We supply motion parts to machine builders, who fit them into their own assembly and packing machines.
They want a guided electric linear actuator that pushes and carries small tools where there is no compressed air.

1. Stroke 250 mm, at speeds up to 250 mm/s.
2. Thrust 340 N continuously and 1,000 N at peak. The structure must bear 1,500 N along the axis, in both directions.
3. It works level and carries a 5 kg tool on its front face. The tool must not turn about the axis, and may sag no more than 0.5 mm at full stroke.
4. With the stroke in: at most 650 mm long with motor and tool mounting, 145 mm wide and 60 mm high. Mass at most 6 kg.
5. Tools have four M5 screws on 83 x 26 mm. The machine frame takes the actuator from below with M5 screws.
6. It runs from the 220 V, 100 W servo drive in the customer's cabinet. Home and both ends of travel are signalled at 24 V through one five-pin M8 plug. No cable may move with the tool.
7. If the control fails, a run into either end at full speed and peak thrust must leave it fit for use.
8. Indoor use in dry, dusty air. Customers must be able to grease it and change the motor without opening the drive's bearings.
9. 400 a year, in the middle of the price range: above plain air cylinders, below precision stages.
10. The maker is a general machine shop with milling, turning, grinding, sheet-metal work, printing and assembly. Its suppliers cover castings, forgings, mouldings, extrusions, springs, coatings, electronics and standard drive parts.

# The design

**What 100 W leaves for losses**

Full thrust at full speed is 340 N x 0.25 m/s = 85 W, so a 100 W motor leaves only 15% for losses. A sliding screw at about 40% efficiency would give less than half the thrust. I take a ball screw.

A 100 W servo motor gives 0.32 N m at 3,000 rpm. A 5 mm lead would then give 3,000 / 60 x 5 = 250 mm/s, but 2π x 0.32 x 0.85 / 0.005 = 342 N leaves only 2 N for the drag of scraper and guides. I take a 4 mm lead, which gives 342 x 5 / 4 = 427 N up to 200 mm/s. For 250 mm/s it turns at 250 / 4 x 60 = 3,750 rpm, so the motor is ordered for 5,000 rpm at most. The drive's current limit is set to 2.6 times the rated current: 1,110 N, or about 1,000 N after drag. No gearbox is needed.

**A flat layout**

Folding the motor under the body would shorten the actuator, but 53 mm of barrel plus 40 mm of motor is 93 mm, against 60 allowed. There is length to spare, so motor, coupling, screw and rod lie in one line.

A round rod in a round bore can turn. A rail with a 24 mm high carriage on top would make the height 77 mm. Two guide rods, one each side of the barrel, add only width. They stand 83 mm apart, in line with the tool's screws, and meet the thrust rod at a 12 mm tool plate.

**Who carries the 5 kg**

At full stroke, 266 mm of each 12 mm guide rod is free. Alone they would sag 25 N x 266³ / (3 x 205,000 x 1,018 mm⁴) = 0.75 mm, which is too much. The thrust rod must be a beam too. As a 25 mm tube with an 18 mm bore it bends 50 x 272³ / (3 x 205,000 x 14,000) = 0.12 mm, and the screw fits inside it.

The rod runs in a lined bush in the front cap. Behind it the piston runs on two acetal wear rings. At full stroke the rear ring is 65 mm behind the middle of the bush, and the tool face 293 mm ahead of it. If the thrust rod took everything, that ring would carry 50 x 293 / 65 = 225 N, or 0.9 MPa on 40 x 6 mm. The rings' 0.06 mm of play becomes 0.03 x 293 / 65 = 0.14 mm at the tool.

The guide rods run in bought ball bushes 61 mm long. At 332 mm the rods still fill these bushes at full stroke, with 3 mm over.

**One bore sets the line**

At 400 a year the barrels use 140 m of profile, enough to justify an extrusion die. The die gives the 53 mm square and two switch slots in each face for nothing. Machining is left to the ends, the openings on the left side and the 40 H8 honed bore.

Extruded bores wander from the outside, so nothing locates on the outside. Piston, front cap and bearing block all centre in the honed bore, the last two by spigots 0.04 mm smaller. The dowels there only set the angle, in holes 0.1 mm large.

Cap, front plate, bearing block, coupling housing and tool plate are milled from 6061-T6 bar; this volume doesn't repay casting tools. Seats that must agree are bored in one set-up.

**The path of 1,500 N**

A push on the tool goes through rod, piston, nut and screw into a pair of 7000 angular contact bearings, back to back, of which one takes each direction. The screw's solid collar bears on the inner ring over 77 mm², so thrust adds about 20 MPa there. A retainer with four M3 screws holds the outer rings: 1,500 / (4 x 5.03 mm²) = 75 MPa. Its flange bends at about 100 MPa through a screw hole.

In a pull, the four M4 nut screws see 43 MPa and the M8 screw in the tool plate 41 MPa. With half the load at each pair of tool screws, the plate's middle sees 750 x 41.5 / 624 mm³ = 50 MPa. The thrust rod's neck, 21.8 over 18 mm, sees 13 MPa.

The screw is longest in compression at full stroke, about 267 mm. Even with a 9 mm core and pinned ends it buckles only near 9 kN.

**The screw's free end**

At home 266 mm of screw stands free in front of the nut. Left alone, I estimate that it would whip at about 4,000 rpm, too close to the 3,750 rpm of full speed. An acetal bush on its tip runs inside the thrust rod and limits the swing to about 0.2 mm a side. Its noise and wear at full speed near home are to be tested. It passes the piston's 18.5 mm hole, so the screw comes out of the rod once the nut's four screws are undone, with the rod's bonded threads untouched.

**Ends of travel and air**

The limit switches trip 2 mm past the stroke. At 5 mm a TPU buffer meets the piston in front or the nut behind. The rear buffer is 9 mm thick, and the nut's screw heads have 4 mm left when it is touched.

A run into an end at full speed brings about 0.9 J from the turning parts and 0.2 J from slide and tool, while the motor pushes on with 1,000 N. I reckon the rear buffer at 1,000 N/mm and the front one, which is wider and thinner, at 2,600 N/mm. The blow is then 1,000 + √(1,000² + 2 x 1,100 x 1,000) = 2,800 N at the rear and 1,000 + √(1,000² + 2 x 1,100 x 2,600) = 3,600 N in front.

The 3,600 N takes the whole front buffer as pressed, and I size the parts for it. In fact the piston's nose meets only 198 of its 356 mm². At 2,600 x 198 / 356 = 1,450 N/mm the blow is about 3,000 N and the crush 2.1 mm. It may be more, as the cap backs the buffer only from 29 mm across outward. The magnet lies 3 mm behind the nose.

The front blow drives the bearings against their retainer. Its screws see 3,600 / (4 x 5.03) = 179 MPa. A 3 mm flange would see 324 MPa, so it is 3.5 mm thick, which makes 238 MPa, and of C45. The bearings have 25° of contact: 0.38 x 3.6 = 1.4 kN of static load, against 2.2 kN. The screw's collar sees 47 MPa and each set of four M6 tie screws 45 MPa.

The piston would pump air, so each side has a breather with a sintered filter. A scraper wipes the rod.

**Wiring**

A magnet on the piston works three slot switches through the aluminium wall. They enter through two windows in the left slots, because cap and block close the slots' ends. Their leads join in one M8 plug clipped to the coupling housing. Motor power and encoder have sockets on the motor, so no cable moves.

**Assembly and service**

1. Bearings go into the block. Piston, rings, magnet and rod are joined aside, slid over the screw and bolted to the nut.
2. The screw goes through the bearings; spacer, lock nut and retainer follow.
3. Barrel, cap, front plate, guides and tool plate go on from the front.
4. Coupling, housing and motor go on from the rear. The coupling's clamps are tightened through a window, which a cover closes.

To change the motor, the customer removes the cover, loosens the clamp on the motor's shaft and undoes two flange screws. To grease the nut, he runs it home, where its nipple faces a plugged port in the barrel.

**Check against the brief**

1. Stroke: met, 250 mm. Speed: 250 mm/s by motor and lead, to be tested near home, where the screw's free end is longest.
2. Thrust: 340 N to be tested up to 200 mm/s and missed at 250 mm/s, 1,000 N to be tested. Up to 200 mm/s motor and screw give 427 N, which leaves 87 N for drag. Even if the thrust rod carried the whole tool, rings and bush would take about 0.2 x 225 + 0.1 x 275 = 73 N, and the guides share that load. That leaves at least 14 N for the scraper and the ball bushes' seals, whose drag must be measured. At top speed 100 W gives only 340 N before drag, with any lead, so I ask the buyer whether he needs full thrust there. The 1,500 N is to be tested with a proof load; the sections worked above bear it, the retainer's flange being the worst with 100 MPa, where C45 yields at about 300 MPa.
3. No turning: met by the twin guides. Sag: to be tested; I estimate 0.38 mm, and 0.44 mm with the bore at its upper limit, for a tool with its weight at the plate. One that reaches further forward sags more, so I ask the buyer for its reach. The sag must then be worked out with that and the rod bush's greatest play.
4. Size: met, 573 x 128 x 53.7 mm. Mass: met at an estimated 5 kg, to be weighed.
5. Tool and frame screws: met, with four M5 on 83 x 26 mm and four M5 from below. The latter see 1,500 / (4 x 14.2 mm²) = 26 MPa in shear.
6. Signals and cables: met; three signals, 24 V and 0 V fill the plug's five pins, and every cable stays on the body. Supply: 220 V and 100 W fit, but it isn't shown that the customer's drive reads the motor's 17-bit encoder. I must ask him for the drive's type before the motor is ordered.
7. Run into the ends: to be tested. I estimate about 3 mm of crush and 2.8 kN at the rear, and 3.6 kN in front, both above the 1,500 N rating; the sections worked above bear them, the flange again being the worst with 238 MPa. The buffers may be stiffer under a fast blow than I reckon, so the first actuator is proof-loaded with 3.6 kN and then run into both ends. In front the buffer may crush so far that it reaches the magnet, which must come through whole; if not, the piston needs a longer nose. At the rear the scraper's lip slips off the rod's front edge for a moment.
8. Greasing and motor change: met. Dust: to be tested; the filters pass grains below 100 microns, and the cover has no gasket. Should dust reach screw or coupling, finer filters and a gasket must be added.
9. Volume: suits these processes. Price: not costed; it must be worked out before the die is paid for.
10. Shop and suppliers: met except for honing the barrel's bore, which needs a honing machine or one more supplier; all other work is ordinary for them.

Four weak spots remain:
- The nut is not wholly free of bending, so long strokes with the full tool shorten its life; by how much is still to be worked out.
- There is no brake and a ball screw runs back under load, so this actuator is for level work only.
- The gap behind the tool plate closes with full thrust, to 22 mm at the front plate and 10 mm at the cap's nose, and in a run into the rear end to about 14 mm and 2 mm. The machine must guard it, which the buyer has yet to confirm.
- Only 1.4 mm of metal lies between each tie-screw thread and the nearest switch slot. The tightening torque that it bears must be settled before release.

One more point is open and not in the model that follows. It holds up its release:
- the power for 340 N at 250 mm/s: if the buyer needs both at once, a stronger motor and drive must be worked out with him

design.py (build123d, millimetres) builds the pieces and their assembly, and ends with product, the parts list, where each made piece names the folder of its shop programs. Its other words: bodies: what moves as one, the first standing still; joins: how the copies of a body hold; joints: a tree, each at 0 in the pose drawn; stops: copies that meet at the end of a range; couples: gears, screws, belts and cables; cables: drawn only; order: each copy with the way it comes from, and how far; show: about six seconds of the product at work; stands: false if it is held, hung or bolted down; mounted: what a wall, door or bench holds; carries: the load of its use; yearly: how many are made in a year; spec: the ratings, loads, sizes and flows of such a product; drives: what moves each axis; tools: tool points with their payload; unit: two parts of one bought reducer or screw. Part 1 of 2:

FILE: design.py
"""Guided inline servo electric cylinder, size 50: 250 mm stroke, 12 x 4 ball screw, 100 W motor.

The centreline runs along y, the motor at +y. Each in-line piece is built with z pointing forward (toward the tool) and y up.
"""
import math

from build123d import *


# ---- Travel
STROKE = 250
SPARE = 5  # from each end of the stroke to its buffer
HOME_GAP = 22  # from the front plate to the tool plate at home; it closes with full thrust, so the machine guards it
EXTENDED = 61
LEAD = 4

# ---- Shop standards
LEAD_IN = 0.5
EDGE = 0.3
PILOT_PLAY = 0.04  # comes off each spigot
POINT = 118  # drill point
PITCH = {2: 0.4, 2.5: 0.45, 3: 0.5, 4: 0.7, 5: 0.8, 6: 1, 8: 1.25, 12: 1.5}  # M12 is the fine thread
TAP_DRILL = {2.5: 2.05, 3: 2.5, 4: 3.3, 5: 4.2, 6: 5, 8: 6.8, 12: 10.5}
CLEAR = {2.5: 2.9, 3: 3.4, 4: 4.5, 6: 6.6, 8: 9}
COUNTERBORE = {4: 7.5, 6: 10.5, 8: 14}
HEAD = {2.5: (4.5, 2), 3: (5.5, 2.5), 4: (7, 3), 6: (10, 5), 8: (13, 6)}  # ISO 4762: head diameter, key
RUN_OUT = 2.5  # pitches of drilled hole below a blind thread
DOWEL_D, DOWEL_L, DOWEL_DEPTH, DOWEL_DRILL, DOWEL_DRILLED = 3, 8, 4.5, 2.8, 5.5
DOWEL_SLIP_D = 3.1  # in the barrel, where the spigots centre and the dowels only clock
BARREL_DOWEL, OUTER_DOWEL = (8, -22.5), (-8, -22.5)  # at the barrel's two ends, and at the front plate and housing
KEY_W, KEY_SEAT, KEYWAY = 3, 1.8, 1.4  # the 3 x 3 key that 40 mm servo motors have on their 8 mm shaft; the screw takes it too, so that both hubs are alike
KEY_L, MOTOR_KEY_L = 8, 14

# ---- Body: one square section from the front plate to the motor
SIDE, CORNER_R = 53, 4
AXIS_Z = SIDE / 2
TIE_PITCH, TIE_M = 38, 6  # ISO 15552 size 40
TIES = [(x * TIE_PITCH / 2, y * TIE_PITCH / 2) for x, y in ((1, 1), (-1, 1), (-1, -1), (1, -1))]
TIE_SINK = 6.5
FOOT_M, FOOT_DEPTH = 5, 8  # mounting holes in the underside

BARREL_L, BARREL_R = 351, 5
BORE = 40  # honed H8; it guides the piston and centres cap and bearing block
BORE_RAMP, TIE_DEPTH = 1, 16  # length of the lead-in for the wear rings, and of the tie screws' threads
SPIGOT_D = BORE - PILOT_PLAY
SLOT_PITCH, SLOT_MOUTH, SLOT_NECK = 29, 5, 3.6
SLOT_D, SLOT_BELOW = 4.4, 2.7  # C-slot for 4 mm round switches
ENTRY_W, ENTRY_L, ENTRY_Z = 6, 30, 170  # windows in the left slots, where the switches go in and come out
GREASE_M, GREASE_PLUG_L, GREASE_HEAD = 12, 5, (15, 2.5, 6)  # the port passes a 10 mm nozzle; its blanking plug (head, height, key) ends inside the wall

PLATE_W, PLATE_T, PLATE_R = 128, 10, 3
GUIDE_X, GUIDE_D = 41.5, 12
GUIDES = [(-GUIDE_X, 0), (GUIDE_X, 0)]
GUIDE_L = 332
GUIDE_M, GUIDE_TAP, GUIDE_SEAT, GUIDE_PLAY = 6, 15, 2, 0.04
GUIDE_FLATS, GUIDE_FLAT_L = 10, 6  # for a spanner, right behind the tool plate, where they never enter the bush
GUIDE_FLAT_Z = GUIDE_L - GUIDE_SEAT - GUIDE_FLAT_L / 2
BUSH_D, BUSH_L, BUSH_SQUARE, BUSH_CORNERS, BUSH_FLANGE_T, BUSH_PCD, BUSH_M, BUSH_SINK = 22, 61, 32, 42, 6, 32, 4, 4.1  # LMEK12LUU

TOOL_W, TOOL_H, TOOL_T, TOOL_R = 113, 40, 12, 2
TOOL_M, TOOL_PITCH = 5, 26
TOOL_HOLES = [(x, y * TOOL_PITCH / 2) for x, _ in GUIDES for y in (-1, 1)]
CENTRE_M, CENTRE_SINK, CENTRE_TAP = 8, 8.2, 18

CAP_L, NOSE_D, NOSE_L, NOSE_EDGE, MOUTH_D = 20, 40, 22, 0.8, 30
CAP_SPIGOT = 5
MOUTH_L, SCRAPER_D, SCRAPER_GROOVE, SCRAPER_H, LAND_D, LAND_L = 5, 33, 5, 4.5, 25.5, 1.5  # DH 25 scraper, set so deep that its lip stays on the chrome at the rear stop
SCRAPER_GRIP = 0.4  # on the diameter, at the lip and at the heel
ROD_BUSH_D, ROD_BUSH_L, ROD_BUSH_PRESS, CAP_RELIEF_D = 28, 20, 0.06, 29  # ISO 3547 wrapped bush, sold oversize
CAP_VENT_Z = 7.5

BREATHER_D, FILTER_D = 8, 6
BREATHER_L, FILTER_T, BREATHER_PRESS, VENT_D = 4, 2, 0.04, 4
FILTER_SEAT_D = FILTER_D - 0.08  # the porous disc gives as it is pressed in

BLOCK_L, BLOCK_VENT_Z = 18, 11
BLOCK_SPIGOT, BLOCK_PILOT, BLOCK_HOLE_D = 5, 3, 17
DUCT_D, DUCT_R, BLOCK_VENT_DEPTH = 3, 16.8, 10  # from the breather into the barrel
BLOCK_FRONT = BLOCK_L + BLOCK_SPIGOT
DUCT_DEPTH = BLOCK_FRONT - BLOCK_VENT_Z
BEARING_BORE, BEARING_D, BEARING_W, BEARING_BACK = 10, 26, 8, 3  # a matched pair of 7000, back to back, BEARING_BACK inside the rear face
BEARING_BALLS, LOW_SHOULDER_D, SEAL_T, SEAL_BELOW = 10, 22.5, 0.6, 0.3  # their balls, the open side of their outer rings, and their lip seals
RETAINER_D, RETAINER_T, RETAINER_BORE, RETAINER_PCD, RETAINER_M, RETAINER_TAP = 37.6, 3.5, 21, 32, 3, 8.5
RETAINER_GAP = 0.5  # under its flange, so that the nose clamps the outer rings at any width of the pair
RETAINER_NOSE_D, RETAINER_NOSE = BEARING_D - 0.1, BLOCK_PILOT + BEARING_BACK + RETAINER_GAP
SPACER_D, SPACER_BORE, SPACER_L = 14.5, 10.05, 3  # under the lock nut
LOCK_D, LOCK_FLATS, LOCK_L, LOCK_PITCH, LOCK_SET_Z = 19, 16, 8, 1, 2.5  # RN10

HOUSING_L = 50
HOUSING_BORE, HOUSING_WALL, HOUSING_M, HOUSING_SINK, HOUSING_TAP = 38, 8, 4, 8, 9.5
HOUSING_SCREWS = [(x * 21, y * 9) for x, y in ((1, 1), (-1, 1), (-1, -1), (1, -1))]
HOUSING_FEET = [(-15, 0), (15, 0)]
CLIP_M, CLIP_Z, CLIP_UP = 4, 20, -3  # screw of the plug's clip, in the left wall
COVER_W, COVER_L, COVER_R, COVER_Z, COVER_GAP, COVER_PROUD = 36, 38, 3.5, 27.5, 0.3, 0.7
COVER_M, COVER_HEAD = 2.5, 5.6
COVER_SCREWS = [(x * 13.5, y * 14) for x, y in ((1, 1), (-1, 1), (-1, -1), (1, -1))]
COVER_T, COVER_TAP, WINDOW_W, WINDOW_L, WINDOW_R = 2.5, 7.5, 23, 28, 3.5
COVER_SEAT = COVER_T - COVER_PROUD

# ---- Moving parts
ROD_D, ROD_END_D, ROD_END_L = 25, 24, 8  # the rod end is the smaller, so that it passes the bush even if its thread runs out of true
ROD_PLAY = 0.07  # before plating
ROD_BORE, ROD_M, ROD_THREAD_L, FINE, RELIEF_W, ROD_RELIEF_D = 18, 24, 19, 1.5, 3, 21.8  # the 13 mm that engage are twice as strong as the tube's neck
PLUG_M, PLUG_L, PLUG_RELIEF_D, ROD_TAP = 20, 23, 17.8, 24
ROD_END_FLATS = 22  # for a spanner
ROD_RAMP, ROD_RAMP_L = 0.4, 1  # leads the rod into its bush and under the scraper's lip
PISTON_D, PISTON_L, PISTON_SOCKET, PISTON_TAP = 39, 59, 24, 11.5
PISTON_HOLE_D = ROD_BORE + 0.5  # passes the tip bush, so that the screw comes out with the rod's threads left bonded
PISTON_VENT_D = 2  # lets the hollow rod breathe past the ball nut
RING_PLAY, RING_T, RING_W, RING_GAP, GROOVE_W, GROOVES = 0.06, 1.5, 6, 2, 6.2, (25, 42)
MAGNET_D, MAGNET_BORE, MAGNET_L, MAGNET_Z = 38, 32, 5, 51
SCREW_D, SCREW_THREAD_L, JOURNAL_L, LOCK_THREAD_L = 12, 319, 27, 10
COLLAR_D, COLLAR_L = 14.5, 4  # the screw's thrust shoulder, solid with its journal
SHAFT_D, DRIVE_L, TIP_D, TIP_L, TIP_M = 8, 10, 8, 10, 4
NUT_D, NUT_L, NUT_FLANGE_D, NUT_FLANGE_T, NUT_FLATS, NUT_PCD, NUT_M = 24, 40, 39, 10, 30, 32, 4  # SFU1204, ordered with its flange 1 mm smaller to pass the bore
NIPPLE_M, NIPPLE_L, NIPPLE_TAP, NIPPLE_FLATS, NIPPLE_H, NIPPLE_WAY_D = 6, 5.5, 7, 7, 3, 2  # DIN 3405 A, in the nut's oil hole
TIP_BUSH_D, TIP_BUSH_BORE, TIP_BUSH_L, NOTCH_D, NOTCHES = 17.7, 8.1, 9.8, 3, 3
STOP_D, STOP_T = 14, 2.5
BUFFER_SEAT, REAR_BUFFER_SEAT, BUFFER_PLAY = 2, 1, 0.2
FRONT_BUFFER = (34, 26.5, 6)  # outside, bore, thickness; polyurethane of 95 Shore A
REAR_BUFFER = (23, 15.5, 9)  # a run at full speed and thrust crushes it about 3 mm, and the nut's screws have 4 mm to the block
COUPLING_D, COUPLING_L, HUB_L, JAW_ANGLE = 25, 30, 10, 44
SPIDER_CORE_D, SPIDER_BORE = 14, 11  # an open spider: it takes the end of the motor's shaft and key
CLAMP_M, CLAMP_X, CLAMP_SEAT, CLAMP_SLIT = 3, 8.2, 3, 1
UNDERCUT = 0.3  # thread reliefs in bores, over the major diameter
RING_D = BORE - RING_PLAY
GROOVE_D = RING_D - 2 * RING_T
SCREW_THREAD_END = COLLAR_L + SCREW_THREAD_L
SOCKET_FLOOR = PISTON_L - PISTON_SOCKET
NUT_SEAT = NUT_L - NUT_FLANGE_T + 1
PISTON_VENT_Z = (NUT_SEAT + SOCKET_FLOOR) / 2
MAGNET_SEAT_D = MAGNET_BORE - 0.1

# ---- Servo motor, 40 mm frame
MOTOR_SIDE, MOTOR_R, FRAME_L, SHIELD_L, ENCODER_L, ENCODER_SIDE = 40, 2.5, 64, 4, 22, 39.6
RELIEF_FROM, RELIEF_END, CAP_NOTCH_FROM = 12.5, 50, 13.2
FLUTE_X, FLUTE_D, FLUTE_DEPTH, FLUTE_END = 10, 3, 0.8, 59
LABEL_W, LABEL_L, LABEL_Z, LABEL_DEPTH = 14, 34, 28, 0.2
WARNING_W, WARNING_L, WARNING_PITCH = 21, 18, 20
MOTOR_FLANGE_T, MOTOR_PILOT_D, MOTOR_PILOT_L, MOTOR_PCD, MOTOR_M, MOTOR_TAP, MOTOR_SHAFT_L = 5, 30, 2.5, 46, 4, 8.5, 25
MOTOR_BOLT = MOTOR_PCD / 2 * math.cos(math.radians(45))
MOTOR_SCREWS = [(-MOTOR_BOLT, MOTOR_BOLT), (MOTOR_BOLT, -MOTOR_BOLT)]
MOTOR_TIES = [(MOTOR_BOLT, MOTOR_BOLT), (-MOTOR_BOLT, -MOTOR_BOLT)]
STATOR_D, STATOR_BORE, STACK_FROM, STACK_L, END_TURNS, ROTOR_D = 35, 18.6, 15, 35, 6, 18
MOTOR_BEARING_D, MOTOR_BEARING_W, MOTOR_BEARINGS = 19, 6, (7, 67)  # 698, their rear faces behind the flange
DISC_D, DISC_Z, TAIL_D, BOARD_D, BOARD_Z, POST_R, ENCODER_WALL = 24, 75, 6, 31, 77, 14, 1.8
MOTOR_L = FRAME_L + SHIELD_L
MOTOR_KEY_Z = MOTOR_SHAFT_L - 1 - MOTOR_KEY_L / 2
SOCKET_OUT, SOCKET_H = 32, 24
POWER_PLAN = [(MOTOR_SIDE / 2, 39), (SOCKET_OUT, 39), (SOCKET_OUT, 45), (29.5, 47.5), (SOCKET_OUT, 50), (SOCKET_OUT, 56), (25, 65), (MOTOR_SIDE / 2, 65)]  # (stand-out, distance behind the flange)
SIGNAL_PLAN = [(ENCODER_SIDE / 2, 71), (30, 71), (SOCKET_OUT, 76), (SOCKET_OUT, 83), (27, 89), (ENCODER_SIDE / 2, 89)]
WIRING_ROOM = (17, 21.6, 5)  # under the power socket: length, height, depth
EARTH_M, EARTH_L, EARTH_UP, EARTH_Z, TAG_T, TAG_L = 2.5, 4, 8, 43.5, 0.3, 8.75
POWER_Z, SIGNAL_Z = 53, 81  # where the leads pass the wall

SWITCH_D, SWITCH_L, SWITCH_RIB, SWITCH_SET_Z, SWITCH_LEAD_D = 4.2, 22, 3.2, 8, 2.4
SWITCH_REACH, LIMIT_AT = 5.5, 2  # a switch trips so far from its middle; the limits trip so far past the stroke, and the home switch at home
M8_PLUG_D, M8_PLUG_L, M8_BOOT_D, M8_BOOT_L, M8_RING_L, M8_THREAD_L = 10, 40, 7, 8, 7, 6.5  # IEC 61076-2-104
CLIP_W, CLIP_T, CLIP_BEND, CLIP_HOLE, CLIP_REACH, CLIP_END, CLIP_OPEN = 10, 1.2, 1, 4.4, 13, 18, 0.2  # 10 mm P-clip
WASHER = (9, 4.3, 0.8)  # ISO 7089 M4
CLIP_SPACER = (8, 4.3, 5)  # holds the plug off the wall, so that a 12 mm cable socket passes the power socket

# ---- Stations along y; the front plate's tool side is 0
Y_CAP = PLATE_T + CAP_L  # rear faces
Y_BARREL = Y_CAP + BARREL_L
Y_BLOCK = Y_BARREL + BLOCK_L
Y_MOTOR = Y_BLOCK + HOUSING_L
Y_BEARINGS = Y_BLOCK - BEARING_BACK
Y_SHOULDER = Y_BEARINGS - 2 * BEARING_W
Y_TIP = Y_SHOULDER - SCREW_THREAD_END
Y_COUPLING = Y_SHOULDER + JOURNAL_L
Y_REAR_BUFFER = Y_BARREL - BLOCK_SPIGOT + REAR_BUFFER_SEAT
Y_HOME = Y_REAR_BUFFER - REAR_BUFFER[2] - SPARE - NUT_FLANGE_T  # the piston's rear face at home
Y_PISTON = Y_HOME - EXTENDED
Y_TOOL = -HOME_GAP - EXTENDED
Y_ROD = Y_PISTON - PISTON_L + PISTON_SOCKET
ROD_L = Y_ROD - Y_TOOL - ROD_END_L
Y_MAGNET_HOME = Y_HOME - MAGNET_Z - MAGNET_L / 2
GREASE_Z = Y_BARREL - Y_HOME - NUT_FLANGE_T / 2
CAP_FRONT = CAP_L + NOSE_L
ROD_BUSH_END = CAP_FRONT - MOUTH_L - SCRAPER_GROOVE - LAND_L


# ---- Features that many pieces share
def on_circle(pcd, count=4, first=45):
    return [(pcd / 2 * math.cos(a := math.radians(first + 360 * k / count)), pcd / 2 * math.sin(a)) for k in range(count)]


def disc(d, z0, z1, mode=Mode.ADD, at=((0, 0),)):
    with Locations(*[(x, y, (z0 + z1) / 2) for x, y in at]):
        Cylinder(d / 2, abs(z1 - z0), mode=mode)


def bore(d, z0, z1, at=((0, 0),)):
    disc(d, z0, z1, Mode.SUBTRACT, at)


def rims(builder, *circles):
    """The round edges of these (diameter, z)."""
    return [e for e in builder.edges().filter_by(GeomType.CIRCLE) if any(abs(2 * e.radius - d) < 0.005 and abs(e.arc_center.Z - z) < 0.005 and abs(e.normal().Z) > 0.99 for d, z in circles)]


def ends(builder):
    """The outlines of the two end faces."""
    faces = builder.faces().sort_by(Axis.Z)
    return faces[0].outer_wire().edges() + faces[-1].outer_wire().edges()


def revolved(outline):
    """A solid of revolution about z, from its (diameter, z) corners."""
    with BuildPart() as solid:
        with BuildSketch(Plane.XZ):
            Polygon(*[(d / 2, z) for d, z in outline], align=None)
        revolve(axis=Axis.Z)
    return solid.part


def point_length(d):
    return d / 2 / math.tan(math.radians(POINT / 2))


def drilled_depth(m, depth):
    return round(depth + RUN_OUT * PITCH[m], 1)


def blind(plane, at, d, depth, drill=None, drilled=None):
    """Holes into a face: d to depth, then the pilot drill's length and point."""
    below = [(drill, -depth), (drill, -drilled)] if drill else []
    cutter = revolved([(0, 0), (d, 0), (d, -depth), *below, (0, -(drilled or depth) - point_length(drill or d))])
    with Locations(*[plane.location * Location(p) for p in at]):
        add(cutter, mode=Mode.SUBTRACT)


def tapped(plane, at, m, depth):
    blind(plane, at, m, depth, TAP_DRILL[m], drilled_depth(m, depth))


def dowel_hole(plane, at, reamed=DOWEL_DEPTH, d=DOWEL_D):
    blind(plane, [at if plane.z_dir.Z > 0 else flipped(at)], d, reamed, DOWEL_DRILL, DOWEL_DRILLED)


def counterbored(plane, at, m, sink):
    with Locations(*[plane.location * Location(p) for p in at]):
        CounterBoreHole(CLEAR[m] / 2, COUNTERBORE[m] / 2, sink)


def spanner_flats(across, z, length):
    """Two flats that face left and right, their middle at z."""
    with Locations((-across, 0, z), (across, 0, z)):
        Box(across, 2 * across, length, mode=Mode.SUBTRACT)


def flipped(p):
    return (-p[0], p[1])


def front(z):
    return Plane.XY.offset(z)


def rear(z):
    return Plane((0, 0, z), x_dir=(-1, 0, 0), z_dir=(0, 0, -1))


def top(z, y=SIDE / 2):
    return Plane((0, y, z), x_dir=(1, 0, 0), z_dir=(0, 1, 0))


def underside(z):
    return Plane((0, -SIDE / 2, z), x_dir=(1, 0, 0), z_dir=(0, -1, 0))


def left(z, x):
    return Plane((-x, 0, z), x_dir=(0, 0, 1), z_dir=(-1, 0, 0))


def breather_seat(z, vent_depth):
    seat = revolved([(0, 0), (BREATHER_D + 2 * EDGE, 0), (BREATHER_D, -EDGE), (BREATHER_D, -BREATHER_L), (0, -BREATHER_L)])
    with Locations(top(z)):
        add(seat, mode=Mode.SUBTRACT)
    blind(top(z), [(0, 0)], VENT_D, vent_depth)


# ---- Made pieces: the body
def barrel_section():
    """The extruded outline: a rounded square with two C-slots in each face."""
    flare = (SLOT_MOUTH - SLOT_NECK) / 2
    with BuildSketch() as slot:
        with Locations((0, SIDE / 2 - SLOT_BELOW)):
            Circle(SLOT_D / 2)
            Rectangle(SLOT_NECK, SLOT_BELOW, align=(Align.CENTER, Align.MIN))
        Polygon((-SLOT_NECK / 2, SIDE / 2 - flare), (SLOT_NECK / 2, SIDE / 2 - flare), (SLOT_MOUTH / 2, SIDE / 2), (-SLOT_MOUTH / 2, SIDE / 2), align=None)
    with BuildSketch() as section:
        RectangleRounded(SIDE, SIDE, BARREL_R)
        with PolarLocations(0, 4):
            with GridLocations(SLOT_PITCH, 0, 2, 1):
                add(slot.sketch, mode=Mode.SUBTRACT)
    return section.sketch


def make_barrel():
    with BuildPart() as barrel:
        extrude(barrel_section(), amount=BARREL_L)
        bore(BORE, 0, BARREL_L)
        ramp = revolved([(0, 0), (BORE + 2 * LEAD_IN, 0), (BORE, -BORE_RAMP), (0, -BORE_RAMP)])
        for face in (rear(0), front(BARREL_L)):
            with Locations(face):
                add(ramp, mode=Mode.SUBTRACT)
            tapped(face, TIES, TIE_M, TIE_DEPTH)
            dowel_hole(face, BARREL_DOWEL, DOWEL_DRILLED - 0.1, DOWEL_SLIP_D)
        with Locations(left(GREASE_Z, SIDE / 2)):  # faces the nut's grease nipple at home
            Hole(GREASE_M / 2, SIDE / 4)
        with BuildSketch(left(ENTRY_Z, SIDE / 2)):
            with GridLocations(0, SLOT_PITCH, 1, 2):
                SlotOverall(ENTRY_L, ENTRY_W)
        extrude(amount=-SLOT_BELOW, mode=Mode.SUBTRACT)
    return barrel.part


def make_front_cap():
    nose, groove = NOSE_D - PILOT_PLAY, CAP_FRONT - MOUTH_L
    with BuildPart() as cap:
        with BuildSketch():
            RectangleRounded(SIDE, SIDE, CORNER_R)
        extrude(amount=CAP_L)
        chamfer(ends(cap), EDGE)
        disc(nose, CAP_L, CAP_FRONT)
        disc(SPIGOT_D, -CAP_SPIGOT, 0)
        bore(LAND_D, -CAP_SPIGOT, CAP_FRONT)
        bore(MOUTH_D, groove, CAP_FRONT)
        bore(SCRAPER_D, groove - SCRAPER_GROOVE, groove)
        bore(ROD_BUSH_D, -CAP_SPIGOT, ROD_BUSH_END)
        bore(CAP_RELIEF_D, -CAP_SPIGOT, ROD_BUSH_END - ROD_BUSH_L - LEAD_IN)
        bore(FRONT_BUFFER[0] + BUFFER_PLAY, -CAP_SPIGOT, BUFFER_SEAT - CAP_SPIGOT)
        chamfer(rims(cap, (nose, CAP_FRONT)), NOSE_EDGE)
        chamfer(rims(cap, (SPIGOT_D, -CAP_SPIGOT), (MOUTH_D, CAP_FRONT)), LEAD_IN)
        chamfer(rims(cap, (ROD_BUSH_D, ROD_BUSH_END - ROD_BUSH_L - LEAD_IN)), EDGE)
        bore(CLEAR[TIE_M], 0, CAP_L, TIES)
        dowel_hole(rear(0), BARREL_DOWEL)
        dowel_hole(front(CAP_L), OUTER_DOWEL)
        breather_seat(CAP_VENT_Z, SIDE / 2 - LAND_D / 2)
    return cap.part


def bush_screws():
    return [(x + u, v) for x, _ in GUIDES for u, v in on_circle(BUSH_PCD)]


def make_front_plate():
    with BuildPart() as plate:
        with BuildSketch():
            RectangleRounded(PLATE_W, SIDE, PLATE_R)
        extrude(amount=PLATE_T)
        chamfer(ends(plate), LEAD_IN)
        bore(NOSE_D, 0, PLATE_T)
        bore(BUSH_D, 0, PLATE_T, GUIDES)  # H7 for the ball bushes
        chamfer(rims(plate, *[(d, z) for d in (NOSE_D, BUSH_D) for z in (0, PLATE_T)]), LEAD_IN)
        counterbored(front(PLATE_T), TIES, TIE_M, TIE_SINK)
        bore(BUSH_M, 0, PLATE_T, bush_screws())
        dowel_hole(rear(0), OUTER_DOWEL)
        tapped(underside(PLATE_T / 2), GUIDES, FOOT_M, FOOT_DEPTH)
    return plate.part


def make_bearing_block():
    pilot = HOUSING_BORE - PILOT_PLAY
    with BuildPart() as block:
        with BuildSketch():
            RectangleRounded(SIDE, SIDE, CORNER_R)
        extrude(amount=BLOCK_L)
        chamfer(ends(block), EDGE)
        counterbored(rear(0), TIES, TIE_M, TIE_SINK)
        disc(SPIGOT_D, BLOCK_L, BLOCK_FRONT)
        disc(pilot, -BLOCK_PILOT, 0)
        bore(BLOCK_HOLE_D, -BLOCK_PILOT, BLOCK_FRONT)
        bore(BEARING_D, -BLOCK_PILOT, BEARING_BACK + 2 * BEARING_W)  # H7 for the 7000 pair
        bore(REAR_BUFFER[0] + BUFFER_PLAY, BLOCK_FRONT - REAR_BUFFER_SEAT, BLOCK_FRONT)
        chamfer(rims(block, (SPIGOT_D, BLOCK_FRONT), (pilot, -BLOCK_PILOT), (BEARING_D, -BLOCK_PILOT)), LEAD_IN)
        tapped(rear(-BLOCK_PILOT), on_circle(RETAINER_PCD), RETAINER_M, RETAINER_TAP)
        tapped(rear(0), HOUSING_SCREWS, HOUSING_M, HOUSING_TAP)
        dowel_hole(rear(0), OUTER_DOWEL)
        dowel_hole(front(BLOCK_L), BARREL_DOWEL)
        breather_seat(BLOCK_VENT_Z, BLOCK_VENT_DEPTH)
        blind(front(BLOCK_FRONT), [(0, DUCT_R)], DUCT_D, DUCT_DEPTH)
    return block.part


def make_coupling_housing():
    with BuildPart() as housing:
        with BuildSketch():
            RectangleRounded(SIDE, SIDE, CORNER_R)
        extrude(amount=HOUSING_L)
        chamfer(ends(housing), EDGE)
        bore(HOUSING_BORE, HOUSING_WALL, HOUSING_L)
        bore(MOTOR_PILOT_D, 0, HOUSING_WALL)  # H7 for the pilot of a 40 mm servo motor
        chamfer(rims(housing, (HOUSING_BORE, HOUSING_L), (MOTOR_PILOT_D, 0)), LEAD_IN)
        counterbored(rear(0), HOUSING_SCREWS, HOUSING_M, HOUSING_SINK)
        tapped(rear(0), [flipped(p) for p in MOTOR_SCREWS], MOTOR_M, MOTOR_TAP)
        dowel_hole(front(HOUSING_L), OUTER_DOWEL)
        with BuildSketch(top(COVER_Z)):
            RectangleRounded(COVER_W + 2 * COVER_GAP, COVER_L + 2 * COVER_GAP, COVER_R + COVER_GAP)
        extrude(amount=-COVER_SEAT, mode=Mode.SUBTRACT)
        with BuildSketch(top(COVER_Z)):  # window over the coupling's clamp screws
            RectangleRounded(WINDOW_W, WINDOW_L, WINDOW_R)
        extrude(amount=-SIDE / 2, mode=Mode.SUBTRACT)
        tapped(top(COVER_Z, SIDE / 2 - COVER_SEAT), COVER_SCREWS, COVER_M, COVER_TAP)
        tapped(underside(COVER_Z), HOUSING_FEET, FOOT_M, FOOT_DEPTH)
        with Locations(left(CLIP_Z, SIDE / 2).location * Pos(0, CLIP_UP)):
            Hole(CLIP_M / 2, SIDE / 4)
    return housing.part


def make_access_cover():
    with BuildPart() as cover:
        with BuildSketch():
            RectangleRounded(COVER_W, COVER_L, COVER_R)
        extrude(amount=COVER_T)
        with Locations(*[(x, y, COVER_T) for x, y in COVER_SCREWS]):
            CounterSinkHole(CLEAR[COVER_M] / 2, COVER_HEAD / 2, counter_sink_angle=90)
    return cover.part


def make_bearing_retainer():
    with BuildPart() as retainer:
        disc(RETAINER_D, -RETAINER_T, 0)
        disc(RETAINER_NOSE_D, 0, RETAINER_NOSE)  # bears on the outer ring
        bore(RETAINER_BORE, -RETAINER_T, RETAINER_NOSE)
        chamfer(rims(retainer, (RETAINER_NOSE_D, RETAINER_NOSE)), LEAD_IN)
        bore(CLEAR[RETAINER_M], -RETAINER_T, 0, on_circle(RETAINER_PCD))
    return retainer.part


def make_breather_sleeve():
    outside = BREATHER_D + BREATHER_PRESS
    with BuildPart() as sleeve:
        disc(outside, -BREATHER_L, 0)
        bore(VENT_D, -BREATHER_L, 0)
        bore(FILTER_SEAT_D, -FILTER_T, 0)
        chamfer(rims(sleeve, (outside, -BREATHER_L)), EDGE)
    return sleeve.part


def make_ring(outside, inside, length):
    with BuildPart() as ring:
        disc(outside, 0, length)
        bore(inside, 0, length)
    return ring.part


def make_front_buffer():
    return make_ring(*FRONT_BUFFER)


def make_rear_buffer():
    return make_ring(*REAR_BUFFER)


# ---- Made pieces: on the screw
def make_bearing_spacer():
    with BuildPart() as spacer:
        disc(SPACER_D, 0, SPACER_L)
        bore(SPACER_BORE, 0, SPACER_L)
        chamfer(rims(spacer, (SPACER_BORE, 0), (SPACER_BORE, SPACER_L)), EDGE)
    return spacer.part


def make_tip_bush():
    with BuildPart() as bush:
        disc(TIP_BUSH_D, 0, TIP_BUSH_L)
        bore(TIP_BUSH_BORE, 0, TIP_BUSH_L)
        chamfer(rims(bush, (TIP_BUSH_D, TIP_BUSH_L)), LEAD_IN)
        bore(NOTCH_D, 0, TIP_BUSH_L, on_circle(TIP_BUSH_D, NOTCHES, 90))  # let the air in the rod pass
    return bush.part


def make_end_stop():
    with BuildPart() as stop:
        disc(STOP_D, 0, STOP_T)
        bore(CLEAR[TIP_M], 0, STOP_T)
        chamfer(rims(stop, (STOP_D, STOP_T)), LEAD_IN)
    return stop.part


# ---- Made pieces: the slide
def make_piston():
    with BuildPart() as piston:
        disc(PISTON_D, 0, MAGNET_Z)
        disc(MAGNET_SEAT_D, MAGNET_Z, PISTON_L)
        for z in GROOVES:
            bore(PISTON_D + 1, z, z + GROOVE_W)
            disc(GROOVE_D, z, z + GROOVE_W)
        bore(PISTON_HOLE_D, 0, PISTON_L)
        bore(NUT_D, 0, NUT_SEAT)  # H7 for the ball nut
        bore(ROD_M, SOCKET_FLOOR, PISTON_L)
        bore(ROD_M + UNDERCUT, SOCKET_FLOOR, SOCKET_FLOOR + RELIEF_W)
        bore(ROD_D, SOCKET_FLOOR + ROD_THREAD_L - LEAD_IN, PISTON_L)  # centres the rod
        chamfer(rims(piston, (PISTON_D, 0), (PISTON_D, MAGNET_Z), (MAGNET_SEAT_D, PISTON_L), (NUT_D, 0), (ROD_D, PISTON_L)), LEAD_IN)
        tapped(rear(0), on_circle(NUT_PCD), NUT_M, PISTON_TAP)
        with Locations(top(PISTON_VENT_Z, PISTON_D / 2)):
            Hole(PISTON_VENT_D / 2, PISTON_D / 2)
    return piston.part


def make_wear_ring():
    with BuildPart() as ring:
        disc(RING_D, 0, RING_W)
        bore(GROOVE_D, 0, RING_W)
        with Locations((0, RING_D / 2, RING_W / 2)):  # opens the ring, and lets air pass the piston
            Box(RING_GAP, 4 * RING_T, RING_W, mode=Mode.SUBTRACT)
    return ring.part


def make_thrust_rod():
    outside, relief = ROD_D - ROD_PLAY, ROD_L - ROD_TAP
    with BuildPart() as rod:
        disc(ROD_M, 0, ROD_THREAD_L - RELIEF_W)
        disc(ROD_RELIEF_D, ROD_THREAD_L - RELIEF_W, ROD_THREAD_L)
        add(revolved([(0, ROD_THREAD_L), (outside, ROD_THREAD_L), (outside, ROD_L - ROD_RAMP_L), (outside - 2 * ROD_RAMP, ROD_L), (0, ROD_L)]))
        bore(ROD_BORE, 0, ROD_L)
        bore(PLUG_M, relief, ROD_L)
        bore(PLUG_M + UNDERCUT, relief - RELIEF_W, relief)
        chamfer(rims(rod, (ROD_M, 0)), 1)
        chamfer(rims(rod, (outside, ROD_THREAD_L)), (outside - ROD_M) / 2)
        chamfer(rims(rod, (ROD_BORE, 0)), LEAD_IN)
    return rod.part


def make_rod_end():
    with BuildPart() as end:
        disc(ROD_END_D, 0, ROD_END_L)
        disc(PLUG_RELIEF_D, -RELIEF_W, 0)
        disc(PLUG_M, -PLUG_L, -RELIEF_W)
        chamfer(rims(end, (PLUG_M, -PLUG_L)), 1)
        chamfer(rims(end, (ROD_END_D, ROD_END_L)), LEAD_IN)
        chamfer(rims(end, (ROD_END_D, 0)), EDGE)
        tapped(front(ROD_END_L), [(0, 0)], CENTRE_M, CENTRE_TAP)
        spanner_flats(ROD_END_FLATS, ROD_END_L / 2, ROD_END_L)
    return end.part


def make_guide_rod():
    with BuildPart() as rod:
        disc(GUIDE_D, 0, GUIDE_L)
        chamfer(rims(rod, (GUIDE_D, 0)), 1)
        chamfer(rims(rod, (GUIDE_D, GUIDE_L)), LEAD_IN)
        tapped(front(GUIDE_L), [(0, 0)], GUIDE_M, GUIDE_TAP)
        spanner_flats(GUIDE_FLATS, GUIDE_FLAT_Z, GUIDE_FLAT_L)
    return rod.part


def make_tool_plate():
    with BuildPart() as plate:
        with BuildSketch():
            RectangleRounded(TOOL_W, TOOL_H, TOOL_R)
        extrude(amount=TOOL_T)
        chamfer(ends(plate), EDGE)
        counterbored(front(TOOL_T), [(0, 0)], CENTRE_M, CENTRE_SINK)
        counterbored(front(TOOL_T), GUIDES, GUIDE_M, TIE_SINK)
        bore(GUIDE_D + GUIDE_PLAY, 0, GUIDE_SEAT, GUIDES)
        chamfer(rims(plate, (GUIDE_D + GUIDE_PLAY, 0)), EDGE)
        bore(TOOL_M, 0, TOOL_T, TOOL_HOLES)  # for the user's tool
    return plate.part


# ---- Bought: fasteners
def socket_cutter(z, key, depth):
    with BuildPart() as socket:
        with BuildSketch(front(z)):
            RegularPolygon(key / 2, 6, major_radius=False)
        extrude(amount=-depth)
    return socket.part


def make_cap_screw(m, length):
    head, key = HEAD[m]
    with BuildPart() as screw:
        disc(head, 0, m)
        disc(m, -length, 0)
        chamfer(rims(screw, (head, m), (m, -length)), 0.1 * m)
        add(socket_cutter(m, key, 0.55 * m), mode=Mode.SUBTRACT)
    return screw.part


def make_cover_screw(length=8):
    with BuildPart() as screw:
        add(revolved([(0, 0), (COVER_HEAD, 0), (COVER_M, (COVER_M - COVER_HEAD) / 2), (COVER_M, 0.25 - length), (COVER_M - 0.5, -length), (0, -length)]))
        add(socket_cutter(0, 1.5, 1.1), mode=Mode.SUBTRACT)
    return screw.part


def make_set_screw(m, length):
    with BuildPart() as screw:
        disc(m, -length, 0)
        chamfer(rims(screw, (m, -length)), min(0.12 * m, 0.6))
        add(socket_cutter(0, m / 2, 0.4 * length), mode=Mode.SUBTRACT)
    return screw.part


def make_grease_plug():
    head, height, key = GREASE_HEAD
    with BuildPart() as plug:
        disc(head, 0, height)
        disc(GREASE_M, -GREASE_PLUG_L, 0)
        chamfer(rims(plug, (head, height), (GREASE_M, -GREASE_PLUG_L)), LEAD_IN)
        add(socket_cutter(height, key, 4), mode=Mode.SUBTRACT)
    return plug.part


def make_grease_nipple():
    """A funnel for the gun's pointed nozzle; its check ball is left out"""
    with BuildPart() as nipple:
        with BuildSketch():
            RegularPolygon(NIPPLE_FLATS / 2, 6, major_radius=False)
        extrude(amount=NIPPLE_H)
        disc(NIPPLE_M, -NIPPLE_L, 0)
        chamfer(rims(nipple, (NIPPLE_M, -NIPPLE_L)), LEAD_IN)
        with Locations((0, 0, NIPPLE_H)):
            CounterSinkHole(NIPPLE_WAY_D / 2, NIPPLE_M / 2, counter_sink_angle=120)
    return nipple.part


def make_clip_washer():
    return make_ring(*WASHER)


def make_clip_spacer():
    return make_ring(*CLIP_SPACER)


def make_dowel():
    with BuildPart() as pin:
        disc(DOWEL_D, 0, DOWEL_L)
        chamfer(ends(pin), EDGE)
    return pin.part


def make_key(z=0, length=KEY_L):
    """A parallel key as it lies in an 8 mm shaft, its middle at z."""
    with BuildPart() as key:
        with BuildSketch(top(z, SHAFT_D / 2 - KEY_SEAT)):
            SlotOverall(length, KEY_W, rotation=90)
        extrude(amount=KEY_W)
    return key.part


def make_motor_key():
    return make_key(MOTOR_KEY_Z, MOTOR_KEY_L)


# ---- Bought: guides and seals
def make_ball_bush():
    with BuildPart() as bush:
        with BuildSketch():
            Rectangle(BUSH_SQUARE, BUSH_SQUARE)
            Circle(BUSH_CORNERS / 2, mode=Mode.INTERSECT)
        extrude(amount=BUSH_FLANGE_T)
        chamfer(bush.faces().sort_by(Axis.Z)[-1].edges(), LEAD_IN)
        tail = BUSH_FLANGE_T - BUSH_L
        disc(BUSH_D - 0.02, tail, 0)
        chamfer(rims(bush, (BUSH_D - 0.02, tail)), 1)
        with Locations(*[(x, y, BUSH_FLANGE_T) for x, y in on_circle(BUSH_PCD)]):
            CounterBoreHole(CLEAR[BUSH_M] / 2, COUNTERBORE[BUSH_M] / 2, BUSH_SINK, BUSH_FLANGE_T)
        for z in (tail, BUSH_FLANGE_T):  # the end seals lie a little inside the sleeve
            bore(BUSH_D - 4, z - 0.6, z + 0.6)
        bore(GUIDE_D + 0.04, tail, BUSH_FLANGE_T)
    return bush.part


def make_rod_bush():
    with BuildPart() as bush:
        disc(ROD_BUSH_D + ROD_BUSH_PRESS, 0, ROD_BUSH_L)
        bore(ROD_D, 0, ROD_BUSH_L)
        chamfer(bush.edges().filter_by(GeomType.CIRCLE), EDGE)
    return bush.part


def make_scraper():
    """The heel lies in the groove, the lip leans forward onto the rod."""
    lip, lip_d, heel_d = SCRAPER_H + 1.5, ROD_D - ROD_PLAY - SCRAPER_GRIP, SCRAPER_D + SCRAPER_GRIP
    return revolved([(ROD_D + 0.8, 0), (heel_d, 0), (heel_d, SCRAPER_H), (MOUTH_D - 1, SCRAPER_H), (ROD_D + 1.5, lip), (lip_d, lip), (lip_d, lip - 0.5), (ROD_D + 0.8, SCRAPER_H - 1)])


def make_magnet_ring():
    return make_ring(MAGNET_D, MAGNET_BORE, MAGNET_L)


def make_filter_disc():
    with BuildPart() as sinter:
        disc(FILTER_D, -FILTER_T, 0)
        chamfer(ends(sinter), EDGE)
    return sinter.part


def race_sizes(inside, outside):
    """Pitch circle and ball of a small ball bearing."""
    return (inside + outside) / 2, 0.3 * (outside - inside)


def make_inner_ring(inside, outside, width):
    pitch, ball = race_sizes(inside, outside)
    with BuildPart() as ring:
        disc(pitch - 0.6 * ball, 0, width)
        bore(inside, 0, width)
        chamfer(rims(ring, (inside, 0), (inside, width)), EDGE)
        with Locations((0, 0, width / 2)):
            Torus(pitch / 2, ball / 2 + 0.02, mode=Mode.SUBTRACT)
    return ring.part


def make_outer_ring(inside, outside, width, balls=9, far_shoulder=None):
    """In one piece with its balls and cage"""
    pitch, ball = race_sizes(inside, outside)
    with BuildPart() as ring:
        disc(outside, 0, width)
        bore(pitch + 0.6 * ball, 0, width)
        if far_shoulder:
            bore(far_shoulder, width / 2, width)
        chamfer(rims(ring, (outside, 0), (outside, width)), EDGE)
        add(revolved([(pitch - 0.2 * ball, width / 2 - 0.4), (pitch + 0.2 * ball, width / 2 - 0.4), (pitch + 0.2 * ball, width / 2 + 0.4), (pitch - 0.2 * ball, width / 2 + 0.4)]))
        with Locations((0, 0, width / 2)):
            with PolarLocations(pitch / 2, balls):
                Sphere(ball / 2, rotation=(0, 0, 90))
    return ring.part


def make_angular_outer_ring():
    """Its back, with the high shoulder, lies on z = 0. A lip seal on each side runs on the inner ring."""
    pitch, ball = race_sizes(BEARING_BORE, BEARING_D)
    seal = make_ring(BEARING_D - 2, pitch - 0.6 * ball + 0.04, SEAL_T)
    with BuildPart() as ring:
        add(make_outer_ring(BEARING_BORE, BEARING_D, BEARING_W, BEARING_BALLS, LOW_SHOULDER_D))
        with Locations((0, 0, SEAL_BELOW), (0, 0, BEARING_W - SEAL_BELOW - SEAL_T)):
            add(seal)
    return ring.part


# ---- Bought: ball screw, lock nut and coupling
def make_ball_screw():
    """The collar's face lies on z = 0, the ball thread in front of it at the major diameter."""
    tip, tail = SCREW_THREAD_END + TIP_L, -JOURNAL_L - DRIVE_L
    with BuildPart() as screw:
        disc(COLLAR_D, 0, COLLAR_L)
        disc(SCREW_D, COLLAR_L, SCREW_THREAD_END)
        disc(TIP_D, SCREW_THREAD_END, tip)
        disc(BEARING_BORE, -JOURNAL_L, 0)
        disc(SHAFT_D, tail, -JOURNAL_L)
        chamfer(rims(screw, (TIP_D, tip), (SHAFT_D, tail), (BEARING_BORE, -JOURNAL_L), (COLLAR_D, COLLAR_L)), LEAD_IN)
        add(make_key(tail + DRIVE_L / 2), mode=Mode.SUBTRACT)
        tapped(front(tip), [(0, 0)], TIP_M, TIP_L)
    return screw.part


def make_ball_nut():
    """The flange's seat lies on z = 0; its flats face left and right."""
    nose = NUT_L - NUT_FLANGE_T
    with BuildPart() as nut:
        with BuildSketch():
            Circle(NUT_FLANGE_D / 2)
            Rectangle(NUT_FLATS, NUT_FLANGE_D, mode=Mode.INTERSECT)
        extrude(amount=-NUT_FLANGE_T)
        disc(NUT_D - 0.02, 0, nose)
        chamfer(rims(nut, (NUT_D - 0.02, nose)), 0.8)
        bore(SCREW_D, -NUT_FLANGE_T, nose)
        for z in (-NUT_FLANGE_T, nose):  # seats of the wipers
            bore(SCREW_D + 4, z - 1, z + 1)
        bore(CLEAR[NUT_M], -NUT_FLANGE_T, 0, on_circle(NUT_PCD) + on_circle(NUT_PCD, 2, 90))
        with Locations(left(-NUT_FLANGE_T / 2, NUT_FLATS / 2)):  # oil hole
            CounterBoreHole(NIPPLE_WAY_D / 2, NIPPLE_M / 2, NIPPLE_TAP, NUT_FLATS / 2)
    return nut.part


def make_lock_nut():
    with BuildPart() as nut:
        with BuildSketch():
            Circle(LOCK_D / 2)
            Rectangle(LOCK_FLATS, LOCK_FLATS, mode=Mode.INTERSECT)
        extrude(amount=LOCK_L)
        bore(BEARING_BORE, 0, LOCK_L)
        with Locations(top(LOCK_SET_Z, LOCK_FLATS / 2)):
            Hole(1.5, LOCK_FLATS / 2)
    return nut.part


def sectors(d, angle, middles):
    """Wedges of a circle, for jaws and the gaps that take them."""
    with BuildSketch() as wedges:
        for middle in middles:
            Polygon((0, 0), *[(d * math.cos(a := math.radians(middle + side * angle / 2)), d * math.sin(a)) for side in (-1, 1)], align=None)
        Circle(d / 2, mode=Mode.INTERSECT)
        Circle(SPIDER_CORE_D / 2, mode=Mode.SUBTRACT)
    return wedges.sketch


def make_coupling_hub():
    """Its outer face lies on z = 0, the jaws point to -z."""
    with BuildPart() as hub:
        disc(COUPLING_D, -HUB_L, 0)
        bore(SHAFT_D, -HUB_L, 0)
        chamfer(rims(hub, (COUPLING_D, 0), (SHAFT_D, 0)), EDGE)
        extrude(Pos(0, 0, -HUB_L) * sectors(COUPLING_D, JAW_ANGLE, (45, 225)), amount=COUPLING_L - 2 * HUB_L - 1, dir=(0, 0, -1))
        with Locations((0, SHAFT_D / 2, -HUB_L / 2)):  # keyway
            Box(KEY_W, 2 * KEYWAY, HUB_L, mode=Mode.SUBTRACT)
        with Locations((COUPLING_D / 4, 0, -HUB_L / 2)):
            Box(COUPLING_D / 2 + 1, CLAMP_SLIT, HUB_L, mode=Mode.SUBTRACT)
        with Locations(top(-HUB_L / 2, COUPLING_D / 2).location * Pos(CLAMP_X, 0)):
            CounterBoreHole(CLEAR[CLAMP_M] / 2, 3, COUPLING_D / 2 - CLAMP_SEAT, COUPLING_D / 2)
            Hole(CLAMP_M / 2, COUPLING_D)
    return hub.part


def make_coupling_spider():
    with BuildPart() as spider:
        disc(COUPLING_D - 0.4, 0, COUPLING_L - 2 * HUB_L)
        bore(SPIDER_BORE, 0, COUPLING_L - 2 * HUB_L)
        extrude(sectors(COUPLING_D, JAW_ANGLE, (45, 135, 225, 315)), amount=COUPLING_L - 2 * HUB_L, dir=(0, 0, 1), mode=Mode.SUBTRACT)
    return spider.part


# ---- Bought: the servo motor. Its flange face lies on z = 0, the body behind it
def corner_reliefs(start, z0, z1):
    with BuildPart() as reliefs:
        with BuildSketch(front(z0)):
            with GridLocations(2 * start + MOTOR_SIDE / 2, 2 * start + MOTOR_SIDE / 2, 2, 2):
                RectangleRounded(MOTOR_SIDE / 2, MOTOR_SIDE / 2, MOTOR_BOLT - start)
        extrude(amount=z1 - z0)
    return reliefs.part


def make_motor_frame():
    with BuildPart() as frame:
        with BuildSketch():
            RectangleRounded(MOTOR_SIDE, MOTOR_SIDE, MOTOR_R)
        extrude(amount=-FRAME_L)
        chamfer(ends(frame), EDGE)
        add(corner_reliefs(RELIEF_FROM, -RELIEF_END, -MOTOR_FLANGE_T), mode=Mode.SUBTRACT)
        disc(MOTOR_PILOT_D - 0.02, 0, MOTOR_PILOT_L)
        chamfer(rims(frame, (MOTOR_PILOT_D - 0.02, MOTOR_PILOT_L)), EDGE)
        bore(STATOR_D, -FRAME_L, -MOTOR_BEARINGS[0])
        bore(MOTOR_BEARING_D, -MOTOR_BEARINGS[0], MOTOR_BEARING_W - MOTOR_BEARINGS[0])
        bore(SHAFT_D + 7, -MOTOR_BEARINGS[0], 0)
        bore(SHAFT_D + 1, 0, MOTOR_PILOT_L)
        bore(CLEAR[MOTOR_M], -FRAME_L, 0, MOTOR_SCREWS)  # the key reaches the flange screws through the rear corners
        bore(3, -FRAME_L, -RELIEF_END, MOTOR_TIES)
        flutes = [(x * FLUTE_X, y * (MOTOR_SIDE / 2 + FLUTE_D / 2 - FLUTE_DEPTH)) for x in (-1, 1) for y in (-1, 1)]
        flute = revolved([(0, -FLUTE_END - 1), (FLUTE_D, 1 - FLUTE_END), (FLUTE_D, -MOTOR_FLANGE_T), (0, -MOTOR_FLANGE_T)])
        with Locations(*flutes):
            add(flute, mode=Mode.SUBTRACT)
        with Locations((0, MOTOR_SIDE / 2, -LABEL_Z)):  # seats of the rating plate and the two warning labels
            Box(LABEL_W, 2 * LABEL_DEPTH, LABEL_L, mode=Mode.SUBTRACT)
        with Locations(*[(MOTOR_SIDE / 2, 0, side * WARNING_PITCH / 2 - LABEL_Z) for side in (-1, 1)]):
            Box(2 * LABEL_DEPTH, WARNING_W, WARNING_L, mode=Mode.SUBTRACT)
        with BuildSketch(left(-POWER_Z, MOTOR_SIDE / 2)):  # way of the motor leads
            SlotOverall(13, 4, rotation=90)
        extrude(amount=-MOTOR_SIDE / 4, mode=Mode.SUBTRACT)
        with Locations(left(-EARTH_Z, MOTOR_SIDE / 2).location * Pos(0, EARTH_UP)):
            Hole(EARTH_M / 2, 2 * EARTH_L)
    return frame.part


def make_motor_end_shield():
    seat = MOTOR_BEARING_W - MOTOR_BEARINGS[1]
    with BuildPart() as shield:
        with BuildSketch(front(-FRAME_L)):
            RectangleRounded(MOTOR_SIDE, MOTOR_SIDE, MOTOR_R)
        extrude(amount=-SHIELD_L)
        chamfer(ends(shield), EDGE)
        disc(STATOR_D, -FRAME_L, seat)
        bore(MOTOR_BEARING_D, -MOTOR_BEARINGS[1], seat)
        bore(SHAFT_D + 7, -MOTOR_L, seat)
        bore(CLEAR[MOTOR_M], -MOTOR_L, -FRAME_L, MOTOR_SCREWS)
        bore(CLEAR[3], -MOTOR_L, -FRAME_L, MOTOR_TIES)
        disc(3, -BOARD_Z, -MOTOR_L, at=on_circle(2 * POST_R, 4, 0))  # posts of the encoder board
    return shield.part


def make_motor_stator():
    with BuildPart() as stator:
        with BuildSketch(front(-STACK_FROM)):
            Circle(STATOR_D / 2)
            Circle(STATOR_BORE / 2, mode=Mode.SUBTRACT)
            with PolarLocations(STATOR_BORE / 2, 12):  # mouths of the slots
                Rectangle(2, 1.2, mode=Mode.SUBTRACT)
        extrude(amount=-STACK_L)
        turns = make_ring(STATOR_D - 2, STATOR_BORE + 3, END_TURNS)
        with Locations((0, 0, -STACK_FROM), (0, 0, -STACK_FROM - STACK_L - END_TURNS)):
            add(turns)
    return stator.part


def make_motor_rotor():
    with BuildPart() as rotor:
        disc(SHAFT_D, -MOTOR_L, MOTOR_SHAFT_L)
        chamfer(rims(rotor, (SHAFT_D, MOTOR_SHAFT_L)), LEAD_IN)
        disc(SHAFT_D + 2.5, MOTOR_BEARING_W - MOTOR_BEARINGS[1], -MOTOR_BEARINGS[0])
        disc(ROTOR_D, -STACK_FROM - STACK_L, -STACK_FROM)
        disc(TAIL_D, -DISC_Z, -MOTOR_L)
        add(make_motor_key(), mode=Mode.SUBTRACT)
    return rotor.part


def make_encoder_disc():
    with BuildPart() as code:
        disc(DISC_D, -DISC_Z, 1 - DISC_Z)
        disc(TAIL_D + 4, -DISC_Z, -MOTOR_L - 1)
        bore(TAIL_D, -DISC_Z, -MOTOR_L)
    return code.part


def make_encoder_board():
    back = -BOARD_Z - 1.6
    with BuildPart() as board:
        disc(BOARD_D, back, -BOARD_Z)
        with Locations((0, DISC_D / 2 - 3, -BOARD_Z)):  # read head
            Box(5, 4, 1.2, align=(Align.CENTER, Align.CENTER, Align.MIN))
        with Locations((3, 0, back)):  # interpolator and line driver
            Box(7, 7, 1, align=(Align.CENTER, Align.CENTER, Align.MAX))
        with Locations((-8, 0, back)):  # header of the lead
            Box(4, 9, 4.5, align=(Align.CENTER, Align.CENTER, Align.MAX))
    return board.part

def make_encoder_cap():
    back = -MOTOR_L - ENCODER_L
    with BuildPart() as cap:
        with BuildSketch(front(-MOTOR_L)):
            Rectangle(ENCODER_SIDE, ENCODER_SIDE)
        extrude(amount=-ENCODER_L)
        add(corner_reliefs(CAP_NOTCH_FROM, back, -MOTOR_L), mode=Mode.SUBTRACT)
        fillet([e for e in cap.edges().filter_by(Axis.Z) if max(abs(e.center().X), abs(e.center().Y)) > ENCODER_SIDE / 2 - 0.01], 1.5)
        fillet(cap.faces().sort_by(Axis.Z)[0].edges(), 1)
        bore(ENCODER_SIDE - 2 * ENCODER_WALL - 1, back + ENCODER_WALL, -MOTOR_L)
        with Locations(left(-SIGNAL_Z, ENCODER_SIDE / 2)):
            Hole(2.5, ENCODER_SIDE / 4)
    return cap.part


def make_socket(plan, lead_z, pins):
    """A connector housing on the motor's left side."""
    wall = plan[0][0]
    with BuildPart() as socket:
        with BuildSketch(Plane.XZ.offset(-SOCKET_H / 2)):
            Polygon(*[(-x, -z) for x, z in plan], align=None)
            fillet([v for v in vertices() if v.X < -wall - 1], 1.6)
        extrude(amount=SOCKET_H)
        fillet([e for face in socket.faces().filter_by(Axis.Y) for e in face.edges() if e.center().X < -wall - 0.1], 1.2)
        with BuildSketch(left(-lead_z, SOCKET_OUT)):  # keyed mouth
            RectangleRounded(5, 15, 1)
            with Locations((2.5, 4)):
                Rectangle(2, 2)
        extrude(amount=-5, mode=Mode.SUBTRACT)
        with BuildSketch(left(-lead_z, SOCKET_OUT - 5)):
            with GridLocations(0, 12 / pins, 1, pins):
                Circle(0.5)
        extrude(amount=3)
    return socket.part


def make_power_socket():
    length, height, depth = WIRING_ROOM
    with BuildPart() as socket:
        add(make_socket(POWER_PLAN, POWER_Z, 4))
        with BuildSketch(left(-POWER_PLAN[0][1] - 1.5 - length / 2, MOTOR_SIDE / 2)):
            RectangleRounded(length, height, 1)
        extrude(amount=depth, mode=Mode.SUBTRACT)
    return socket.part


def make_earth_tag():
    with BuildPart() as tag:
        with BuildSketch():
            Circle(EARTH_M)
            with Locations((0, -TAG_L / 2)):
                SlotCenterToCenter(TAG_L, EARTH_M, rotation=90)
            Circle(EARTH_M / 2 + 0.1, mode=Mode.SUBTRACT)
            with Locations((0, -TAG_L)):
                Circle(EARTH_M / 4, mode=Mode.SUBTRACT)
        extrude(amount=TAG_T)
    return tag.part


def make_encoder_socket():
    return make_socket(SIGNAL_PLAN, SIGNAL_Z, 6)


# ---- Bought: position switches
def make_slot_switch():
    with BuildPart() as switch:
        with BuildSketch(front(-SWITCH_L / 2)):
            Circle(SWITCH_D / 2)
            Rectangle(SWITCH_RIB, SLOT_BELOW - 0.2, align=(Align.CENTER, Align.MIN))
        extrude(amount=SWITCH_L)
        with Locations(top(SWITCH_SET_Z, SLOT_BELOW)):
            Hole(1)
    return switch.part


def make_switch_plug():
    """The three leads enter at z = 0; the keyed face looks to -z."""
    shoulder = M8_THREAD_L - M8_PLUG_L
    with BuildPart() as plug:
        add(revolved([(0, 0), (M8_BOOT_D, 0), (M8_PLUG_D, -M8_BOOT_L), (M8_PLUG_D, shoulder), (8, shoulder), (8, -M8_PLUG_L), (0, -M8_PLUG_L)]))
        add(revolved([(M8_PLUG_D - 2, shoulder + M8_RING_L), (M8_PLUG_D, shoulder + M8_RING_L), (M8_PLUG_D, shoulder + M8_RING_L + 0.5), (M8_PLUG_D - 2, shoulder + M8_RING_L + 0.5)]), mode=Mode.SUBTRACT)
        bore(5.6, -M8_PLUG_L, shoulder)
        disc(0.8, 1 - M8_PLUG_L, shoulder, at=on_circle(3.4, 6, 30)[:5])
    return plug.part


def make_plug_clip():
    """Its lower leg lies on z = 0, the plug runs along y, the screw is at +x."""
    loop, bend = (M8_PLUG_D + CLIP_T) / 2, CLIP_BEND + CLIP_T / 2  # to the middle of the band
    centre, upper = loop + CLIP_T / 2, 1.5 * CLIP_T + CLIP_OPEN
    fall = math.degrees(math.asin((centre - upper - bend) / (loop + bend)))
    knee = (loop + bend) * math.cos(math.radians(fall))
    with BuildPart() as clip:
        with BuildLine(Plane.XZ) as path:
            Line((CLIP_END, CLIP_T / 2), (0, CLIP_T / 2))
            CenterArc((0, centre), loop, -90, -270 - fall)
            CenterArc((knee, upper + bend), bend, 180 - fall, 90 + fall)
            Line((knee, upper), (CLIP_END, upper))
        with BuildSketch(Plane((CLIP_END, 0, CLIP_T / 2), x_dir=(0, 1, 0), z_dir=(-1, 0, 0))):
            Rectangle(CLIP_W, CLIP_T)
        sweep(path=path.line)
        bore(CLIP_HOLE, 0, centre, [(CLIP_REACH, 0)])
        fillet(clip.edges().filter_by(Axis.Z).group_by(Axis.X)[-1], 0.4 * CLIP_W)
    return clip.part


# ---- Placing
def station(y, x=0, up=0):
    """A piece's origin at y, its z pointing forward."""
    return Location((x, y, AXIS_Z + up), (90, 0, 0))


def from_rear(y, x=0, up=0):
    """The same, turned about the vertical: a screw that goes in from the rear."""
    return station(y, x, up) * Rot(0, 180, 0)


def spot(y, x=0, up=0):
    return [x, y, AXIS_Z + up]


DOWELS = [(PLATE_T, OUTER_DOWEL), (Y_CAP, BARREL_DOWEL), (Y_BARREL, BARREL_DOWEL), (Y_BLOCK, OUTER_DOWEL)]
SLOT_X, SLOT_UP = SLOT_BELOW - SIDE / 2, SLOT_PITCH / 2
SWITCH_PAST = SWITCH_REACH + LIMIT_AT
SWITCHES = [(Y_MAGNET_HOME + SWITCH_PAST, SLOT_UP), (Y_MAGNET_HOME + SWITCH_REACH, -SLOT_UP), (Y_MAGNET_HOME - STROKE - SWITCH_PAST, -SLOT_UP)]  # rear limit, home, front limit
X_PINS = -MOTOR_SIDE / 2 - WIRING_ROOM[2]
LEADS_LEAVE, LEAD_RISE, LEAD_OFF = (Y_BARREL - 34, Y_BARREL - 34, Y_BARREL - 122), 22, 1.8  # where each leaves its slot, over what length, and how far it then lies off the face
X_PLUG, PLUG_UP, Y_PLUG = -SIDE / 2 - CLIP_SPACER[2] - CLIP_T - M8_PLUG_D / 2, CLIP_UP - CLIP_REACH, Y_MOTOR - CLIP_Z - CLIP_W / 2 - M8_BOOT_L
CLIP_GRIP = 2 * CLIP_T + CLIP_OPEN

if __name__ == "__main__":
    motor, housing, cap, block = station(Y_MOTOR), station(Y_MOTOR), station(Y_CAP), station(Y_BLOCK)
    cover = housing * top(COVER_Z, SIDE / 2 - COVER_SEAT).location
    breathers = [cap * top(CAP_VENT_Z).location, block * top(BLOCK_VENT_Z).location]
    hubs = [station(Y_COUPLING), from_rear(Y_COUPLING + COUPLING_L)]
    switches = [station(y, SLOT_X, up) * Rot(0, 0, 90) for y, up in SWITCHES]
    bearings = [facing(Y_BEARINGS - BEARING_W) for facing in (station, from_rear)]
    earth = motor * left(-EARTH_Z, MOTOR_SIDE / 2).location * Pos(0, EARTH_UP)
